**Spring-loaded holder for a vacuum suction cup**

**Who needs it, and why**
- Builders of robot grippers that pick small flat parts from trays and stacks of uneven height.
- The holder takes up the height error, so the robot needs no exact pick height.

**Ratings**
- 20 mm cup, 20 mm stroke.
- Payload 0.48 kg in a level lift at -60 kPa, with a safety factor of 4; half of that on an upright face (friction 0.5).
- Press on the work at full stroke: 6 N at most, measured slowly.
- Unloaded, it returns to full length in any attitude.

**Accuracy**
- Sideways play at the lip from the guiding: ±0.2 mm at most, at full length.
- Free turn about the axis: 4° in all, so that a part on one cup keeps its heading.

**Fits to**
- Tool plates 2 to 8 mm thick with plain 14.5 mm holes, made for holders with an M14x1 thread. Height adjustable by at least 12 mm in the thickest plate.
- Vacuum tube, 6 mm outside and 4 mm inside, arriving from above the plate. 100 mm is free there, tube bend included.

**Size and mass**
- Overall length up to 105 mm.
- Width up to 23 mm, to enter tray pockets.
- Mass up to 70 g.

**Environment and duty**
- 0 to 60 °C, indoors, with dust and a light oil film on the work.
- No moving coils exposed to tray edges or loose tubes.
- Air passage at least 2.5 mm wide throughout.
- 2 million strokes.

**Service**
- The cup is changed from below with hand tools, with the holder left in its plate.

**Volume**
- 10,000 a year.

---

Heights are measured from the cup's lip at full length, unless stated otherwise.

**1. What the cup can hold sets the loads in a lift**
- A 20 mm circle at -60 kPa holds 314 mm² × 0.06 MPa = 18.8 N. A quarter of that is 0.48 kg.
- With friction of 0.5 the cup slips sideways at 9.4 N. This is the worst side load in a lift, since the cup slips beyond it.
- The same 9.4 N at the lip's 9.6 mm radius gives 90 N mm of twist.

**2. The air rides inside the shaft**
- A port fixed to the body would keep the tube still, but it needs a sliding seal. Its friction would compete with a return spring of only 1 to 2 N at full length, and it would wear in dust.
- I put the port on top of a hollow shaft, so no seal slides. The tube then moves 20 mm and needs slack.
- With the body set as high as it goes in a 2 mm plate, the port stands 60 mm over the plate at full stroke. That leaves 40 mm for the tube's bend.

**3. The spring goes inside the body**
- A spring round the exposed shaft allows a shorter body, but its coils lie open to tray edges. It also needs room for its compressed length under the body, which lengthens the side load's lever.
- Inside, it surrounds an 8 mm stem, between the shaft's shoulder and the body's top wall. It has 30 mm of room at full length and 10 mm at full stroke.
- Stainless 304 wire of 0.6 mm, 9.4 mm outside, with 9.5 active coils gives 70,000 × 0.6⁴ / (8 × 8.8³ × 9.5) = 0.175 N/mm.
- From 38 mm free length that is 1.4 N extended and 4.9 N compressed. With five coils the stroke alone would add 6.7 N and break the 6 N limit.

**4. Two guides, far apart**
- One 7.9 mm guide with 0.05 mm of play would let the lip wander 0.025 + 0.05 × 36.3/7.9 = 0.25 mm each way. That misses the target.
- So the shaft runs in a 10 mm bore at the bottom and its stem in an 8 mm bore at the top, with centres 37.5 mm apart. The lip's play falls to 0.025 + 0.05 × 36.3/43.4 = 0.07 mm each way.
- The 9.4 N side load acts 38 mm under the middle of the lower guide. It puts 9.6 N on the upper guide and 19 N on the lower one, about 0.3 MPa or less on average.
- The lower guide bears more, so it is a separate ring of bare brass that can be replaced. The upper guide is bored in the body.

**5. A key stops the turning**
- A screw tip in a groove is simpler, but it bears on a line, and a screw driven too far locks the shaft.
- A 3 x 3 x 6 mm key lies in a window of the guide ring and runs in a closed keyway. The twist puts 90/4.36 = 21 N on about 2.3 mm² of flank, or 9 MPa.
- The free turn is 2 × (0.03 + 0.01 + 0.025)/4.74 rad = 1.6° from keyway, window and guide. It stays under 3° at the tolerance limits.
- An M2.5 screw clamps the ring in the body's collar. Its tip ends 0.2 mm outside the ring's bore and never touches the shaft.
- The shaft has a 12 mm hexagon for a spanner. Without it, the cup screw's 2.7 N m would go through the key at about 270 MPa.

**6. Both ends of the stroke stop on metal**
- Extended, the fitting's shoulder lands on a raised ring of the body, 8.4 to 9.5 mm in diameter. The cup's 18.8 N, the spring and the moving weight together give 1.3 MPa there.
- The fitting's gasket lies in a recess inside that ring and never touches the body.
- Compressed, the hexagon meets the guide ring. The key stays 0.8 mm short of both keyway ends.
- With the fitting removed, the key keeps the shaft in the body.

**7. The cup is clamped metal to metal**
- A screw that tightens only on rubber loosens as the rubber settles. Here a spigot on the shaft passes through washer and cup, and the screw's head seats on its end.
- The spigot's length fixes the squeeze: the cup's web goes from 4.7 to 4.0 mm.
- At 2.7 N m the screw pulls 2,250 N, which gives 117 MPa on the 19 mm² seat.
- The cup is nitrile because of the oil film. It is flat and not a bellows, since the shaft gives the travel and a bellows would sway.

**8. The mass limit picks the body's metal**
- The body is aluminium 6061-T6, at about 8 g. In brass it would weigh 26 g and take the holder to about 78 g.
- Two nuts at 6 N m pull about 2,140 N. The threaded tube carries that on 45 mm², at 48 MPa.

**Making, at 10,000 a year**
- Body: turned from round bar. The guide ring's seat and the upper guide are finished in one chucking, so the bores from seat to guide step down from the collar's end. The gasket's recess is drilled from the top, and the cross hole follows.
- Shaft: brass C360, turned from 12 mm hexagon bar, which supplies the spanner flats. Both journals are cut in one pass, then the keyway is milled.
- Guide ring: brass C360, turned, then the window is milled and the screw hole tapped. It stays unplated.
- Cup screw: brass C360, turned, drilled through, socket broached.
- Stopper screw: brass C260, headed, slotted, thread rolled.
- Nuts: steel C10C, cold formed and tapped, 20,000 a year, zinc plated.
- Cup: compression moulded. The mould parts at the skirt's rim, clear of the sealing edge.
- Spring: coiled with closed ends.
- Body, shaft and both screws are nickel plated.

**Bought**
- M6 push-in fitting for 6 mm tube, its gasket, the 8.4 x 15.5 x 1.6 mm washer and the key.

**Assembly**
1. Stand the shaft on its hexagon and grease the journals and keyway.
2. Slide on the guide ring, push the key through its window, and drop the spring over the stem.
3. Press the body down until the hexagon has pushed the ring home. Its screw hole faces away from the keyway.
4. Drive the stopper screw with thread lock. The shaft is now captive.
5. Push the stem out, hold the shaft by its hexagon, lay on the gasket and screw in the fitting at 2 N m with thread lock.
6. Run both nuts down over the fitting. Its widest part is 11.8 mm, and the nut's thread clears 12.9 mm.
7. Fit washer, cup and cup screw, holding the hexagon.

For service, a 4 mm hexagon key and a 12 mm spanner change the cup from below.

**Check against the brief**
- Cup and stroke: met, 20 mm each.
- Payload with a factor of 4: to be tested. The factor is 4.0 on the full 20 mm, but 3.7 on the 19.2 mm circle that first touches the work. Unless the lip seals at 20 mm under vacuum, its edge must move out. The same holds for 0.24 kg on an upright face, where oil can also take the friction below 0.5; the cup would then need gripping ribs.
- Press on the work: to be tested with the tube on. 4.9 N of spring plus 0.4 N of moving weight is 5.3 N, which leaves 0.7 N for guide friction, the tube's push and the spring's tolerance. If that is too little, the spring needs more coils, and more free length to keep its 1.4 N for the return.
- Return in any attitude: to be tested with the tube on. Cup upward, 1.4 - 0.4 = 1.0 N is left for friction and tube drag.
- Sideways play: met, ±0.07 mm, and ±0.1 mm at the limits, against ±0.2 mm.
- Free turn: met, under 3° against 4°.
- Plate and adjustment: met, 14.9 mm in an 8 mm plate, against 12 mm.
- Room above the plate: open until the tube is chosen. It must turn within 40 mm, since the holder takes 60 mm.
- Length and width: met, 94 and 20 mm against 105 and 23 mm.
- Mass: met by estimate, 60 g against 70 g.
- Covered coils: met.
- Air passage: met, 3 mm at its narrowest, against 2.5 mm.
- Temperature, dust and 2 million strokes: to be tested. The spring's 1.1 × 8 × 4.9 × 8.8 / (π × 0.6³) = 560 MPa at full stroke must first be checked against its wire's fatigue strength.
- Cup change from below: met.

**Weak spots still open**
- The return stop has no cushion. In a free return from full stroke the spring releases 63 mJ, which lands on 15.5 mm² of aluminium. I estimate up to 200 MPa against a yield of 240, still to be tested. Yield doesn't cover repeated blows, so the stop needs a cushion unless it passes a test of many free returns.
- Under the full side load, guide friction near full length is about 0.15 × 28.6 = 4.3 N, against 1.4 N from the spring. Side loads must stay under 9.4 × 1.4/4.3 = 3 N while the shaft moves, and lower with the cup upward. The gripper's builder has yet to confirm that.
- There is no wiper, and the keyway lies open under the collar. The upper guide runs nickel on nickel, which can gall, and wears with the body. A wiper and a bare brass bush up there have to be worked out.
- The work drops if the vacuum fails. The machine needs a check valve and a vacuum switch; neither is agreed with the buyer so far.

design.py (build123d, millimetres) builds the pieces and their assembly, and ends with product, the parts list, where each made piece names the folder of its shop programs. Its other words: bodies: what moves as one, the first standing still; joints: a tree, each at 0 in the pose drawn; flexible: thin and springy; stops: copies that meet at the end of a range; springs: their two ends; order: each copy with the way it comes from, and how far; show: about six seconds of the product at work; stands: false if it is held, hung or bolted down; mounted: what a wall, door or bench holds; bends: pressed aside as the other moves; part_of: the larger machine; carries: the load of its use; yearly: how many are made in a year; spec: the ratings, loads, sizes and flows of such a product; tools: tool points with their payload; tolerances: datums, sizes and fits that matter, by piece.

FILE: design.py
"""Spring-loaded vacuum cup holder: 20 mm flat nitrile cup, 20 mm stroke, covered spring, top port for 6 mm tube."""

from math import cos, radians, tan

from build123d import *


STROKE = 20
EDGE = 0.2  # broken edges
LEAD_IN = 0.3  # chamfers where one piece enters another
ROOT_R = 0.2  # the turning tool's nose in the shaft's corners
DRILL_POINT = 140  # the cone that a carbide drill leaves
PORT_D, PORT_PITCH = 6, 1  # M6x1, at both ends of the shaft

# Cup, nitrile of 55 Shore A, in its shape as moulded
CUP_D, CUP_H = 20, 9.9
HUB_D, HUB_R = 15, 2
SKIRT_H, SKIRT_R = 3.4, 0.5  # the crease between hub and skirt
LIP_H, LIP_D = 0.6, 19.2  # the blunt edge, and the circle that meets the work
CUP_DEPTH, CEILING_D = 2, 12  # the hollow
CUP_BORE, CUP_RECESS_D = 7.8, 10.7  # they seal on the shaft's spigot and hug the screw's head
CUP_WEB, CUP_SQUEEZE = 4, 0.7  # the web as clamped between screw head and washer, and what it has given: 15%

# Cup screw, hollow, tightened to 2 to 2.7 N m; its head seats on the end of the shaft's spigot, at 120 MPa at most
CUP_SCREW_PROUD = 2.4  # over the washer
CUP_SCREW_HEAD_D, CUP_SCREW_HEAD_H, CUP_SCREW_BORE = 11, 3, 3
CUP_SCREW_THREAD_L = 6.5
CUP_SCREW_POINT = 0.7
SOCKET_AF, SOCKET_DEPTH = 4.05, 2.8  # for a 4 mm hexagon key, ISO 2936
SOCKET_PILOT_D, SOCKET_PILOT_DEPTH = 4.1, SOCKET_DEPTH + 0.5  # room for the broach's chips

# Washer, JIS B 1256 small round, size 8
WASHER_D, WASHER_T = 15.5, 1.6
WASHER_BORE = 8.4

# Gasket: seals the fitting on the stem's end, which bears all of it; extended, it lies in the body's recess, clear of the upper guide
GASKET_D, GASKET_T = 7.7, 0.5

# Body
BODY_L = 44
MOUNT_D, MOUNT_PITCH, MOUNT_CHAMFER = 14, 1, 0.8  # M14x1, through the tool plate
COLLAR_D, COLLAR_H = 16, 10
RELIEF_D, RELIEF_W = 12.6, 1.6
STOP_D, STOP_H = 9.5, 0.5  # the raised face on which the fitting's shoulder ends the return stroke
CHAMBER_D = 10.3  # round the spring, and clear of the shaft
TOP_GUIDE_D, TOP_WALL = 8, 4.5  # upper guide, H7
GASKET_ROOM_D, GASKET_ROOM_DEPTH = 8.4, GASKET_T + 0.2  # drilled recess over the guide: the gasket may be clamped off centre on its thread
STOPPER_SEAT_D, STOPPER_H = 14, 8.5  # H7
SCREW_Z = 3  # over the collar's underside
SCREW_HOLE_D, SPOT_FACE_D, SPOT_FACE_DEPTH = 2.8, 4.7, 0.2

# Key, DIN 6885 A, h9 wide: it lies in the rotation stopper's window, shut in by the collar, and runs in the shaft's keyway
KEY_W, KEY_H, KEY_L, KEY_EDGE = 3, 3, 6, 0.2
KEY_Z = STOPPER_H / 2  # its middle, over the collar's underside
KEY_FLOAT = 0.1  # over the keyway's floor

# Rotation stopper: the lower guide bush, of bare brass under the plated shaft; the screw clamps it in the collar
GUIDE_D = 10  # H7
STOPPER_D = STOPPER_SEAT_D - 0.03  # h7
WINDOW_W, WINDOW_L = KEY_W + 0.02, KEY_L + 0.1

# Shaft
FOOT_AF, FOOT_H, FOOT_FACE_D, FOOT_BEVEL = 12, 4.5, 11.8, 30
SHAFT_L = FOOT_H + STROKE + BODY_L + STOP_H - GASKET_T  # from the hexagon's underside
GUIDE_PLAY = 0.05  # both journals are h7; plated, they run with 0.03 to 0.07
SHAFT_D, STEM_D = GUIDE_D - GUIDE_PLAY, TOP_GUIDE_D - GUIDE_PLAY
TOP_EDGE = 0.1  # on the stem's end; small, to leave the gasket its face
GUIDED_L = 9.5  # of the thick part inside the body, extended
SHOULDER_Z = FOOT_H + STROKE + GUIDED_L
SPIGOT_D, SPIGOT_L = WASHER_BORE - 0.1, WASHER_T + CUP_WEB  # through washer and cup; its length sets the cup's squeeze
SPIGOT_LEAD_L, SPIGOT_LEAD_ANGLE = 0.5, 20  # for the cup
CUP_SCREW_L = SPIGOT_L + CUP_SCREW_PROUD  # under the head
AIR_BORE = PORT_D - PORT_PITCH  # the ports' core hole runs right through
TOP_PORT_L, CUP_PORT_L, PORT_MOUTH_D = 6.5, 9.5, 6.1
RUN_OUT_D, RUN_OUT_L = 6.2, 2  # the cup's port is opened to clear the screw's plain shank and run-out
KEYWAY_W, KEYWAY_DEPTH = KEY_W + 0.06, 1.3  # away from the screw; the shaft has 1.6 degrees of play, under 3 at the limits
KEYWAY_SPARE = 0.8  # past the key at both ends of the stroke; with the fitting off, the closed top end keeps the shaft in
KEYWAY_Z, KEYWAY_L = FOOT_H + KEY_Z + STROKE / 2, KEY_L + STROKE + 2 * KEYWAY_SPARE  # its middle and its length

# Stopper screw
SCREW_D, SCREW_PITCH, SCREW_L = 2.5, 0.45, 2.6  # M2.5 at 0.25 N m; it takes all of the ring's wall, 0.7 d, and ends short of the shaft
SCREW_HEAD_D, SCREW_HEAD_H = 4.5, 1.7
SLOT_W, SLOT_DEPTH = 0.8, 0.9

# Nuts
NUT_AF, NUT_H, NUT_FACE_D, NUT_BEVEL = 17, 4, 16.6, 15
NUT_GAP, NUT_BELOW_TOP = 2, 2  # the tool plate lies in the gap

# Spring: 0.175 N/mm, 1.4 N extended and 4.9 N compressed; its coils may stray 0.2 in diameter and still run free
SPRING_WIRE, SPRING_D, SPRING_COILS, SPRING_FREE = 0.6, 9.4, 9.5, 38
SPRING_FITTED = BODY_L - TOP_WALL - GUIDED_L

# Push-in fitting for 6 x 4 tube; heights from its shoulder
FITTING_D, FITTING_H, FITTING_EDGE = 9.9, 10.7, 0.2
FITTING_AF, FITTING_HEX_Z, FITTING_HEX_H, FITTING_BEVEL = 10, 2.4, 4.8, 30
FITTING_THREAD_L, FITTING_POINT, FITTING_ORIFICE = 5, 0.6, 3  # tightened to 2 N m with medium thread lock, which seals the thread too
TUBE_BORE = 6.1  # takes tube of 6 mm outside, ISO 14743
TUBE_DEPTH = 11.7
CARTRIDGE_D = 8.4  # bore for sleeve, claw and guide ring
SLEEVE_Z, SLEEVE_H, SLEEVE_BEAD_H, SLEEVE_RIM_BORE = 3.6, 3.4, 1.8, 7.7
GRIP_D = 5.7  # of the sleeve's bead and the claw's teeth, with no tube in
CLAW_T, CLAW_ROOT_D, CLAW_DROP, CLAW_TEETH, CLAW_SLIT = 0.2, 7.3, 0.9, 8, 0.5
CLAW_Z = SLEEVE_Z + SLEEVE_H
GUIDE_RING_Z = CLAW_Z + CLAW_T
RIM_D, RIM_H = 9.7, 0.8  # the guide ring's rim
GUIDE_RING_BORE, NECK_D, NECK_Z = 7.7, 7.2, 9.7
RELEASE_L, RELEASE_W, RELEASE_T, RELEASE_R = 11.8, 9.8, 1.3, 4.7  # the oval flange
RELEASE_TRAVEL = 0.7
RELEASE_Z = FITTING_H + RIM_H + RELEASE_TRAVEL  # the flange's underside
RELEASE_STEM_D, BARB_D, BARB_H = 7.1, 7.6, 0.9

# Heights over the lip, extended
Z_FOOT = CUP_H + WASHER_T
Z_CUP_SCREW = Z_FOOT - SPIGOT_L
Z_COLLAR = Z_FOOT + FOOT_H + STROKE
Z_SPRING = Z_FOOT + SHOULDER_Z
Z_TOP = Z_COLLAR + BODY_L
Z_UPPER_NUT = Z_TOP - NUT_BELOW_TOP - NUT_H
Z_LOWER_NUT = Z_UPPER_NUT - NUT_GAP - NUT_H
Z_FITTING = Z_TOP + STOP_H
Z_PORT = Z_FITTING + RELEASE_Z + RELEASE_T
X_SCREW = COLLAR_D / 2 - SPOT_FACE_DEPTH
X_KEY = KEYWAY_DEPTH - KEY_FLOAT - SHAFT_D / 2

UP = (Align.CENTER, Align.CENTER, Align.MIN)
DOWN = (Align.CENTER, Align.CENTER, Align.MAX)


def across_corners(af):
    return af / cos(radians(30))


def bevel_drop(af, face_d, angle):
    """How far a hexagon's corners lie under its face, when they are turned off from face_d at that angle."""
    return (across_corners(af) - face_d) / 2 * tan(radians(angle))


def point_length(d):
    """Length of a drill's point."""
    return d / 2 / tan(radians(DRILL_POINT / 2))


def corners_at(sketch, *points):
    """The sketch's corners nearest to these points."""
    return [sketch.vertices().sort_by_distance(p)[0] for p in points]


def make_cup():
    """Origin: the middle of the lip's plane."""
    hub, recess, web_z = HUB_D / 2, CUP_RECESS_D / 2, Z_CUP_SCREW - CUP_SQUEEZE
    with BuildPart() as cup:
        with BuildSketch(Plane.XZ) as section:
            Polygon((LIP_D / 2, 0), (CUP_D / 2, LIP_H), (hub, SKIRT_H), (hub, CUP_H), (CUP_BORE / 2, CUP_H), (CUP_BORE / 2, web_z),
                    (recess, web_z), (recess, CUP_DEPTH), (CEILING_D / 2, CUP_DEPTH), align=None)
            fillet(corners_at(section, (hub, CUP_H)), HUB_R)
            fillet(corners_at(section, (hub, SKIRT_H)), SKIRT_R)
        revolve(axis=Axis.Z)
    return cup.part


def make_cup_screw():
    """Origin: the face that bears on the cup; the shank points to +z."""
    pilot_z = SOCKET_PILOT_DEPTH - CUP_SCREW_HEAD_H
    with BuildPart() as screw:
        Cylinder(CUP_SCREW_HEAD_D / 2, CUP_SCREW_HEAD_H, align=DOWN)
        chamfer(screw.edges().filter_by(GeomType.CIRCLE), LEAD_IN)
        Cylinder(PORT_D / 2, CUP_SCREW_L, align=UP)
        chamfer(screw.edges().sort_by(Axis.Z)[-1], CUP_SCREW_POINT)
        Hole(CUP_SCREW_BORE / 2)
        with BuildSketch(Plane.XZ):  # the socket's pilot hole
            Polygon((0, -CUP_SCREW_HEAD_H), (SOCKET_PILOT_D / 2, -CUP_SCREW_HEAD_H), (SOCKET_PILOT_D / 2, pilot_z), (0, pilot_z + point_length(SOCKET_PILOT_D)), align=None)
        revolve(axis=Axis.Z, mode=Mode.SUBTRACT)
        with BuildSketch(Plane.XY.offset(-CUP_SCREW_HEAD_H)):
            RegularPolygon(SOCKET_AF / 2, 6, major_radius=False)
        extrude(amount=SOCKET_DEPTH, mode=Mode.SUBTRACT)
    return screw.part


def make_washer():
    with BuildPart() as washer:
        Cylinder(WASHER_D / 2, WASHER_T, align=UP)
        Hole(WASHER_BORE / 2)
    return washer.part


def make_shaft():
    """Origin: the hexagon's underside. The keyway and one flat face +y."""
    corner, shaft, stem, spigot = across_corners(FOOT_AF) / 2, SHAFT_D / 2, STEM_D / 2, SPIGOT_D / 2
    with BuildPart() as part:
        with BuildSketch(Plane.XZ) as section:
            Polygon((0, -SPIGOT_L), (spigot - SPIGOT_LEAD_L * tan(radians(SPIGOT_LEAD_ANGLE)), -SPIGOT_L), (spigot, SPIGOT_LEAD_L - SPIGOT_L), (spigot, 0),
                    (corner, 0), (corner, FOOT_H - bevel_drop(FOOT_AF, FOOT_FACE_D, FOOT_BEVEL)), (FOOT_FACE_D / 2, FOOT_H), (shaft, FOOT_H),
                    (shaft, SHOULDER_Z), (stem, SHOULDER_Z), (stem, SHAFT_L), (0, SHAFT_L), align=None)
            chamfer(corners_at(section, (shaft, SHOULDER_Z)), LEAD_IN)
            chamfer(corners_at(section, (stem, SHAFT_L)), TOP_EDGE)
            fillet(corners_at(section, (spigot, 0), (shaft, FOOT_H), (stem, SHOULDER_Z)), ROOT_R)
        revolve(axis=Axis.Z)
        with BuildSketch(Plane.XY.offset(-SPIGOT_L)):  # the hexagon bar
            RegularPolygon(FOOT_AF / 2, 6, major_radius=False)
        extrude(amount=SPIGOT_L + SHAFT_L, mode=Mode.INTERSECT)
        Hole(AIR_BORE / 2)
        with Locations((0, 0, SHAFT_L)):  # the fitting's port
            CounterSinkHole(PORT_D / 2, PORT_MOUTH_D / 2, depth=TOP_PORT_L, counter_sink_angle=90)
        with Locations(Plane.YX.offset(SPIGOT_L)):  # the cup screw's port
            CounterBoreHole(PORT_D / 2, RUN_OUT_D / 2, RUN_OUT_L, depth=CUP_PORT_L)
        with BuildSketch(Plane.XZ.offset(KEYWAY_DEPTH - shaft)), Locations((0, KEYWAY_Z)):  # the keyway, closed at both ends
            SlotOverall(KEYWAY_L, KEYWAY_W, rotation=90)
        extrude(amount=-shaft, mode=Mode.SUBTRACT)
    return part.part


def make_body():
    """Origin: the collar's underside. The screw's hole faces +x."""
    collar, mount, relief, stop = COLLAR_D / 2, MOUNT_D / 2, RELIEF_D / 2, STOP_D / 2
    seat, chamber, guide = STOPPER_SEAT_D / 2, CHAMBER_D / 2, TOP_GUIDE_D / 2
    ceiling, top = BODY_L - TOP_WALL, BODY_L + STOP_H
    room, room_z = GASKET_ROOM_D / 2, top - GASKET_ROOM_DEPTH
    with BuildPart() as body:
        with BuildSketch(Plane.XZ) as section:
            Polygon((seat, 0), (collar, 0), (collar, COLLAR_H), (relief, COLLAR_H), (relief, COLLAR_H + RELIEF_W), (mount, COLLAR_H + RELIEF_W + mount - relief),
                    (mount, BODY_L), (stop, BODY_L), (stop, top), (room, top), (room, room_z), (guide, room_z - point_length(GASKET_ROOM_D - TOP_GUIDE_D)),
                    (guide, ceiling), (chamber, ceiling), (chamber, STOPPER_H), (seat, STOPPER_H), align=None)
            chamfer(corners_at(section, (collar, 0), (collar, COLLAR_H)), EDGE)
            chamfer(corners_at(section, (mount, BODY_L)), MOUNT_CHAMFER)
            chamfer(corners_at(section, (seat, 0), (chamber, STOPPER_H), (guide, ceiling)), LEAD_IN)
        revolve(axis=Axis.Z)
        with Locations(Plane.YZ.offset(collar)), Locations((0, SCREW_Z)):
            CounterBoreHole(SCREW_HOLE_D / 2, SPOT_FACE_D / 2, SPOT_FACE_DEPTH, depth=collar)
    return body.part


def make_rotation_stopper():
    """Origin: its underside, which stops the shaft's hexagon. The tapped hole faces +x, and the key's window -x."""
    with BuildPart() as stopper:
        Cylinder(STOPPER_D / 2, STOPPER_H, align=UP)
        Hole(GUIDE_D / 2)
        chamfer(stopper.edges().filter_by(GeomType.CIRCLE), LEAD_IN)
        with BuildSketch(Plane.YZ), Locations((0, KEY_Z)):
            SlotOverall(WINDOW_L, WINDOW_W, rotation=90)
        extrude(amount=-STOPPER_D / 2, mode=Mode.SUBTRACT)
        with BuildSketch(Plane.YZ), Locations((0, SCREW_Z)):
            Circle(SCREW_D / 2)
        extrude(amount=STOPPER_D / 2, mode=Mode.SUBTRACT)
    return stopper.part


def make_key():
    """Origin: the middle of the face toward the keyway's floor; its length lies along x."""
    with BuildPart() as key:
        with BuildSketch():
            SlotOverall(KEY_L, KEY_W)
        extrude(amount=KEY_H)
        chamfer(key.faces().filter_by(Plane.XY).edges(), KEY_EDGE)
    return key.part


def make_stopper_screw():
    """Origin: the face that bears on the collar; the shank points to -z and the slot lies along x."""
    with BuildPart() as screw:
        Cylinder(SCREW_HEAD_D / 2, SCREW_HEAD_H, align=UP)
        fillet(screw.edges().filter_by(GeomType.CIRCLE), EDGE)
        Cylinder(SCREW_D / 2, SCREW_L, align=DOWN)
        chamfer(screw.edges().sort_by(Axis.Z)[0], LEAD_IN)
        with Locations((0, 0, SCREW_HEAD_H)):
            Box(SCREW_HEAD_D, SLOT_W, SLOT_DEPTH, align=DOWN, mode=Mode.SUBTRACT)
    return screw.part


def make_nut():
    corner, drop, bore = across_corners(NUT_AF) / 2, bevel_drop(NUT_AF, NUT_FACE_D, NUT_BEVEL), MOUNT_D / 2
    with BuildPart() as nut:
        with BuildSketch(Plane.XZ) as section:
            Polygon((bore, 0), (NUT_FACE_D / 2, 0), (corner, drop), (corner, NUT_H - drop), (NUT_FACE_D / 2, NUT_H), (bore, NUT_H), align=None)
            chamfer(corners_at(section, (bore, 0), (bore, NUT_H)), EDGE / 2)
        revolve(axis=Axis.Z)
        with BuildSketch():
            RegularPolygon(NUT_AF / 2, 6, major_radius=False)
        extrude(amount=NUT_H, mode=Mode.INTERSECT)
    return nut.part


def make_spring():
    """The room that its coils take, as fitted."""
    with BuildPart() as spring:
        Cylinder(SPRING_D / 2, SPRING_FITTED, align=UP)
        Hole(SPRING_D / 2 - SPRING_WIRE)
    return spring.part


def make_gasket():
    with BuildPart() as gasket:
        Cylinder(GASKET_D / 2, GASKET_T, align=UP)
        Hole(PORT_D / 2)
    return gasket.part


def make_fitting_body():
    """Origin, as for all parts of the fitting: the shoulder that bears on the gasket, and whose rim meets the body's stop."""
    barrel, corner, drop = FITTING_D / 2, across_corners(FITTING_AF) / 2, bevel_drop(FITTING_AF, FITTING_D, FITTING_BEVEL)
    hex_top = FITTING_HEX_Z + FITTING_HEX_H
    with BuildPart() as body:
        with BuildSketch(Plane.XZ) as section:
            Polygon((0, -FITTING_THREAD_L), (PORT_D / 2, -FITTING_THREAD_L), (PORT_D / 2, 0), (barrel, 0), (barrel, FITTING_HEX_Z), (corner, FITTING_HEX_Z + drop),
                    (corner, hex_top - drop), (barrel, hex_top), (barrel, FITTING_H), (0, FITTING_H), align=None)
            chamfer(corners_at(section, (PORT_D / 2, -FITTING_THREAD_L)), FITTING_POINT)
            chamfer(corners_at(section, (barrel, 0)), FITTING_EDGE)
        revolve(axis=Axis.Z)
        with BuildSketch(Plane.XY.offset(-FITTING_THREAD_L)):
            RegularPolygon(FITTING_AF / 2, 6, major_radius=False)
        extrude(amount=FITTING_THREAD_L + FITTING_H, mode=Mode.INTERSECT)
        Hole(FITTING_ORIFICE / 2)
        with Locations((0, 0, RELEASE_Z + RELEASE_T)):  # the tube stops on this bore's floor
            Cylinder(TUBE_BORE / 2, TUBE_DEPTH, align=DOWN, mode=Mode.SUBTRACT)
        with Locations((0, 0, SLEEVE_Z)):
            Cylinder(CARTRIDGE_D / 2, FITTING_H, align=UP, mode=Mode.SUBTRACT)
    return body.part


def make_seal_sleeve():
    """Its bead seals on the tube; its rim carries the claw."""
    outer, rim, bore, bead_top = CARTRIDGE_D / 2, SLEEVE_RIM_BORE / 2, TUBE_BORE / 2, SLEEVE_Z + SLEEVE_BEAD_H
    with BuildPart() as sleeve:
        with BuildSketch(Plane.XZ):
            with BuildLine():
                Polyline((bore, SLEEVE_Z), (outer, SLEEVE_Z), (outer, CLAW_Z), (rim, CLAW_Z), (rim, bead_top), (bore, bead_top))
                ThreePointArc((bore, bead_top), (GRIP_D / 2, SLEEVE_Z + SLEEVE_BEAD_H / 2), (bore, SLEEVE_Z))
            make_face()
        revolve(axis=Axis.Z)
    return sleeve.part


def make_lock_claw():
    """Its teeth lean inward and down, and bite when the tube is pulled."""
    outer, root, tip = CARTRIDGE_D / 2, CLAW_ROOT_D / 2, GRIP_D / 2
    with BuildPart() as claw:
        with BuildSketch(Plane.XZ):
            Polygon((outer, CLAW_Z), (outer, GUIDE_RING_Z), (root, GUIDE_RING_Z), (tip, GUIDE_RING_Z - CLAW_DROP), (tip + CLAW_T / 2, CLAW_Z - CLAW_DROP),
                    (root + CLAW_T / 2, CLAW_Z), align=None)
        revolve(axis=Axis.Z)
        with BuildSketch(Plane.XY.offset(GUIDE_RING_Z)):
            with PolarLocations(0, CLAW_TEETH):
                Rectangle(root + CLAW_T, CLAW_SLIT, align=(Align.MIN, Align.CENTER))
        extrude(amount=-CLAW_T - CLAW_DROP, mode=Mode.SUBTRACT)
    return claw.part


def make_guide_ring():
    """Pressed into the fitting's mouth: it traps the claw, and its neck keeps the release ring."""
    with BuildPart() as ring:
        with BuildSketch(Plane.XZ) as section:
            Polygon((GUIDE_RING_BORE / 2, GUIDE_RING_Z), (CARTRIDGE_D / 2, GUIDE_RING_Z), (CARTRIDGE_D / 2, FITTING_H), (RIM_D / 2, FITTING_H),
                    (RIM_D / 2, FITTING_H + RIM_H), (NECK_D / 2, FITTING_H + RIM_H), (NECK_D / 2, NECK_Z), (GUIDE_RING_BORE / 2, NECK_Z), align=None)
            chamfer(corners_at(section, (RIM_D / 2, FITTING_H + RIM_H)), EDGE / 2)
        revolve(axis=Axis.Z)
    return ring.part


def make_release_ring():
    """Its nose lies on the claw's teeth, and spreads them when the flange is pressed."""
    bore, stem = TUBE_BORE / 2, RELEASE_STEM_D / 2
    slope = CLAW_DROP / (CLAW_ROOT_D - GRIP_D) * 2
    nose = [(r, GUIDE_RING_Z - slope * (CLAW_ROOT_D / 2 - r)) for r in (bore, stem)]
    with BuildPart() as ring:
        with BuildSketch(Plane.XY.offset(RELEASE_Z)) as flange:
            Circle(RELEASE_L / 2)
            Rectangle(2 * RELEASE_L, RELEASE_W, mode=Mode.INTERSECT)
            fillet(flange.edges().filter_by(GeomType.LINE).vertices(), RELEASE_R)
        extrude(amount=RELEASE_T)
        with BuildSketch(Plane.XZ):
            Polygon(*nose, (stem, NECK_Z - BARB_H), (BARB_D / 2, NECK_Z), (stem, NECK_Z), (stem, RELEASE_Z), (bore, RELEASE_Z), align=None)
        revolve(axis=Axis.Z)
        Hole(bore)
    return ring.part


if __name__ == "__main__":
    nut = make_nut()
    fitting = Location((0, 0, Z_FITTING))
    assembly = Compound(children=[
        Location((0, 0, Z_COLLAR)) * make_body(),  # Body-1
        Location((0, 0, Z_LOWER_NUT), (0, 0, 30)) * nut,  # Nut-1
        Location((0, 0, Z_UPPER_NUT), (0, 0, 30)) * nut,  # Nut-2
        Location((0, 0, Z_COLLAR)) * make_rotation_stopper(),  # Rotation stopper-1
        Location((X_KEY, 0, Z_COLLAR + KEY_Z), (0, -90, 0)) * make_key(),  # Key-1
        Location((X_SCREW, 0, Z_COLLAR + SCREW_Z), (0, 90, 90)) * make_stopper_screw(),  # Stopper screw, thread lock-1
        Location((0, 0, Z_SPRING)) * make_spring(),  # Spring-1
        Location((0, 0, Z_FOOT), (0, 0, 90)) * make_shaft(),  # Shaft-1
        Location((0, 0, CUP_H)) * make_washer(),  # Washer-1
        Location((0, 0, 0)) * make_cup(),  # Suction cup-1
        Location((0, 0, Z_CUP_SCREW)) * make_cup_screw(),  # Cup screw-1
        Location((0, 0, Z_FITTING - GASKET_T)) * make_gasket(),  # Gasket-1
        fitting * make_fitting_body(),  # Fitting body-1
        fitting * make_seal_sleeve(),  # Seal sleeve-1
        fitting * make_lock_claw(),  # Lock claw-1
        fitting * make_guide_ring(),  # Guide ring-1
        fitting * make_release_ring(),  # Release ring-1
    ])


def thread(male, d, pitch, start, end):
    return {"male": male, "d": d, "pitch": pitch, "from": start, "to": end}


FITTING = "push-in pneumatic fitting M6, 6 mm tube, straight, miniature, hexagon 10, -100 kPa to 10 bar"
FITTING_FIXED = ["Fitting body-1", "Seal sleeve-1", "Lock claw-1", "Guide ring-1"]
PAYLOAD_KG = 0.48  # a level lift at -60 kPa, with a factor of 4
HOLDING_N = 18.8  # what the cup holds at -60 kPa
SLIDING_N = HOLDING_N / 2  # sideways, before the cup slips
KEYWAY_FLANK = SHAFT_D / 2 - 0.75  # from the axis: where the keyway's width is gauged
FLANK_LIMIT = 0.012  # plus or minus, on the flanks of keyway and window: a sliding fit for the key

product = {
    "name": "Spring-loaded vacuum suction cup holder, 20 mm cup, 20 mm stroke",
    "yearly": 10000,
    "part_of": "robot's vacuum gripper",
    "stands": False,
    # The nuts clamp the robot's tool plate between them at 4.5 to 6 N m; the plate is left out
    "mounted": ["Body-1", "Nut-1", "Nut-2"],
    "pieces": {
        "Body": {"folder": "body", "material": "aluminium 6061-T6", "finish": "nickel",
                 "threads": [thread(True, MOUNT_D, MOUNT_PITCH, [0, 0, COLLAR_H + RELIEF_W], [0, 0, BODY_L])]},
        "Nut": {"folder": "nut", "material": "cold-heading steel C10C", "finish": "zinc steel",
                "threads": [thread(False, MOUNT_D, MOUNT_PITCH, [0, 0, 0], [0, 0, NUT_H])]},
        "Rotation stopper": {"folder": "rotation_stopper", "material": "brass C360", "finish": "brass",
                             "threads": [thread(False, SCREW_D, SCREW_PITCH, [STOPPER_D / 2, 0, SCREW_Z], [GUIDE_D / 2, 0, SCREW_Z])]},
        "Key": {"bought": "parallel key DIN6885 A 3 x 3 x 6, steel C45", "material": "steel C45", "finish": "bright steel", "grams": 0.37},
        "Stopper screw, thread lock": {"folder": "stopper_screw", "material": "brass C260", "finish": "nickel",
                                       "threads": [thread(True, SCREW_D, SCREW_PITCH, [0, 0, -SCREW_PITCH], [0, 0, -SCREW_L])]},
        "Spring": {"folder": "spring", "material": "stainless steel 304", "finish": "stainless steel"},  # spring-hard wire, stress-relieved after coiling
        "Shaft": {"folder": "shaft", "material": "brass C360", "finish": "nickel",
                  "threads": [thread(False, PORT_D, PORT_PITCH, [0, 0, RUN_OUT_L - SPIGOT_L], [0, 0, CUP_PORT_L - SPIGOT_L]),
                              thread(False, PORT_D, PORT_PITCH, [0, 0, SHAFT_L], [0, 0, SHAFT_L - TOP_PORT_L])]},
        "Suction cup": {"folder": "suction_cup", "material": "rubber NBR", "finish": "black rubber"},
        "Cup screw": {"folder": "cup_screw", "material": "brass C360", "finish": "nickel",
                      "threads": [thread(True, PORT_D, PORT_PITCH, [0, 0, CUP_SCREW_L - CUP_SCREW_THREAD_L], [0, 0, CUP_SCREW_L])]},
        "Washer": {"bought": "small round washer JIS B 1256 size 8, 8.4 x 15.5 x 1.6, nickel-plated steel", "material": "steel", "finish": "nickel", "grams": 1.7},
        "Gasket": {"bought": "fitting gasket M6, 6 x 7.7 x 0.5, steel coated with nitrile", "material": "steel", "finish": "black rubber", "grams": 0.06},
        "Fitting body": {"bought": FITTING, "material": "brass", "finish": "nickel", "grams": 4.4,
                         "threads": [thread(True, PORT_D, PORT_PITCH, [0, 0, 0], [0, 0, -FITTING_THREAD_L])]},
        "Seal sleeve": {"bought": FITTING, "material": "rubber NBR", "finish": "black rubber", "grams": 0.08},
        "Lock claw": {"bought": FITTING, "material": "stainless spring steel 301", "finish": "stainless steel", "grams": 0.05, "flexible": True},
        "Guide ring": {"bought": FITTING, "material": "brass", "finish": "nickel", "grams": 0.5},
        "Release ring": {"bought": FITTING, "material": "acetal (POM)", "finish": "light grey plastic", "grams": 0.2},
    },
    # The nuts set the holder's height anywhere along the body's thread; here they stay at one setting
    "bodies": {
        "frame": ["Body-1", "Nut-1", "Nut-2", "Rotation stopper-1", "Key-1", "Stopper screw, thread lock-1", "Spring-1"],
        "plunger": ["Shaft-1", "Washer-1", "Suction cup-1", "Cup screw-1", "Gasket-1", *FITTING_FIXED],
        "release ring": ["Release ring-1"],
    },
    # The lip also gives by 2 mm in its own rubber, and the shaft turns by the key's play; neither is a joint
    "joints": [
        {"name": "stroke", "type": "slide", "on": "frame", "moves": "plunger", "at": [0, 0, Z_COLLAR], "axis": [0, 0, 1], "range": [0, STROKE]},
        {"name": "release", "type": "slide", "on": "plunger", "moves": "release ring", "at": [0, 0, Z_PORT], "axis": [0, 0, -1], "range": [0, RELEASE_TRAVEL]},
    ],
    "stops": [
        {"joint": "stroke", "at": 0, "between": ["Fitting body-1", "Body-1"]},
        {"joint": "stroke", "at": STROKE, "between": ["Shaft-1", "Rotation stopper-1"]},
        {"joint": "release", "at": 0, "between": ["Release ring-1", "Guide ring-1"]},
        {"joint": "release", "at": RELEASE_TRAVEL, "between": ["Release ring-1", "Guide ring-1"]},
    ],
    "springs": [{"copy": "Spring-1", "from": ["plunger", [0, 0, Z_SPRING]], "to": ["frame", [0, 0, Z_SPRING + SPRING_FITTED]]}],
    "bends": [["Lock claw-1", "Release ring-1"]],  # the claw's teeth also lift the ring again
    "tools": [{"on": "Suction cup-1", "at": [0, 0, 0], "payload_kg": PAYLOAD_KG}],
    # Threaded pieces are screwed in along their straight moves, the shaft held by its hexagon; guides and keyway are greased
    "order": [
        {"put": ["Shaft-1"]},
        {"put": ["Rotation stopper-1"], "from": [0, 0, 1], "travel": 48},
        {"put": ["Key-1"], "from": [-1, 0, 0], "travel": 6},
        {"put": ["Spring-1"], "from": [0, 0, 1], "travel": 38},
        {"put": ["Body-1"], "from": [0, 0, 1], "travel": 50},  # pressed down until the hexagon has pushed the stopper home; the key clocks it
        {"put": ["Stopper screw, thread lock-1"], "from": [1, 0, 0], "travel": 8},
        {"put": ["Gasket-1"], "from": [0, 0, 1], "travel": 8},
        {"put": [*FITTING_FIXED, "Release ring-1"], "from": [0, 0, 1], "travel": 12},  # with thread lock, the stem pushed out of the body
        {"put": ["Nut-1"], "from": [0, 0, 1], "travel": 32},
        {"put": ["Nut-2"], "from": [0, 0, 1], "travel": 26},
        {"put": ["Washer-1"], "from": [0, 0, -1], "travel": 8},
        {"put": ["Suction cup-1"], "from": [0, 0, -1], "travel": 8},
        {"put": ["Cup screw-1"], "from": [0, 0, -1], "travel": 18},
    ],
    "show": [
        {"move": {"stroke": STROKE / 2}, "seconds": 0.9},
        {"move": {"stroke": 0}, "seconds": 0.9},
        {"move": {"stroke": STROKE}, "seconds": 1.6},
        {"move": {"stroke": 0}, "seconds": 1.6},
        {"move": {"release": RELEASE_TRAVEL}, "seconds": 0.5},
        {"move": {"release": 0}, "seconds": 0.5},
    ],
    "carries": [{"on": ["Suction cup-1"], "newtons": HOLDING_N}],
    "tolerances": {
        "Body": {"general": "ISO 2768-mK", "datums": [[0, (STOPPER_SEAT_D + CHAMBER_D) / 4, STOPPER_H], [0, 0, STOPPER_H / 2]],
                 "features": [{"at": [0, 0, STOPPER_H / 2], "size": "H7"},
                              {"at": [0, 0, BODY_L - TOP_WALL / 2], "size": "H7", "position": 0.03, "ra": 0.8},
                              {"at": [0, (STOP_D + GASKET_ROOM_D) / 4, BODY_L + STOP_H], "place": 0.1},
                              {"at": [(COLLAR_D + STOPPER_SEAT_D) / 4, 0, SCREW_Z], "d": SCREW_HOLE_D, "position": 0.1},
                              {"at": [X_SCREW, 0, SCREW_Z + (SCREW_HOLE_D + SPOT_FACE_D) / 4], "place": 0.05}]},
        "Rotation stopper": {"general": "ISO 2768-mK",
                             "datums": [[0, (STOPPER_D + GUIDE_D) / 4, STOPPER_H], [0, STOPPER_D / 2, KEY_Z], [-(STOPPER_D + GUIDE_D) / 4, WINDOW_W / 2, KEY_Z]],
                             "features": [{"at": [0, STOPPER_D / 2, KEY_Z], "size": "h7"},
                                          {"at": [0, GUIDE_D / 2, KEY_Z], "size": "H7", "position": 0.02, "ra": 0.8},
                                          {"at": [-(STOPPER_D + GUIDE_D) / 4, -WINDOW_W / 2, KEY_Z], "place": FLANK_LIMIT},
                                          {"at": [(STOPPER_D + GUIDE_D) / 4, 0, SCREW_Z], "d": SCREW_D, "position": 0.1}]},
        "Shaft": {"general": "ISO 2768-mK",
                  "datums": [[(FOOT_FACE_D + GUIDE_D) / 4, 0, FOOT_H], [SHAFT_D / 2, 0, KEYWAY_Z], [0, FOOT_AF / 2, FOOT_H / 2]],
                  "features": [{"at": [SHAFT_D / 2, 0, KEYWAY_Z], "size": "h7", "ra": 0.4},
                               {"at": [STEM_D / 2, 0, SHAFT_L - STROKE], "size": "h7", "position": 0.03, "ra": 0.4},
                               *({"at": [side * KEYWAY_W / 2, KEYWAY_FLANK, KEYWAY_Z], "place": FLANK_LIMIT} for side in (-1, 1)),
                               {"at": [(STEM_D + PORT_D) / 4, 0, SHAFT_L], "place": 0.1},
                               {"at": [(SPIGOT_D + RUN_OUT_D) / 4, 0, -SPIGOT_L], "place": 0.1}]},
        "Stopper screw, thread lock": {"general": "ISO 2768-mK", "datums": [[(SCREW_D + SCREW_HEAD_D) / 4, 0, 0]],
                                       "features": [{"at": [0, 0, -SCREW_L], "place": 0.1}]},
    },
    "spec": {
        "size": [CUP_D, CUP_D, Z_PORT],
        "grams": 60,
        "celsius": [0, 60],
        "mates": [["Body-1", "M14x1"]],
        "loads": [{"on": "Suction cup-1", "newtons": SLIDING_N, "way": [1, 0, 0], "at": [0, 0, CUP_DEPTH]}],
        # The only supply is vacuum, from the tube through fitting, shaft and cup screw; there are no electrics.
        "flows": [{"of": "air", "bar": -0.6, "in": [0, 0, CUP_DEPTH / 2], "out": [0, 0, Z_FITTING + FITTING_HEX_Z], "bore": CUP_SCREW_BORE}],
    },
}
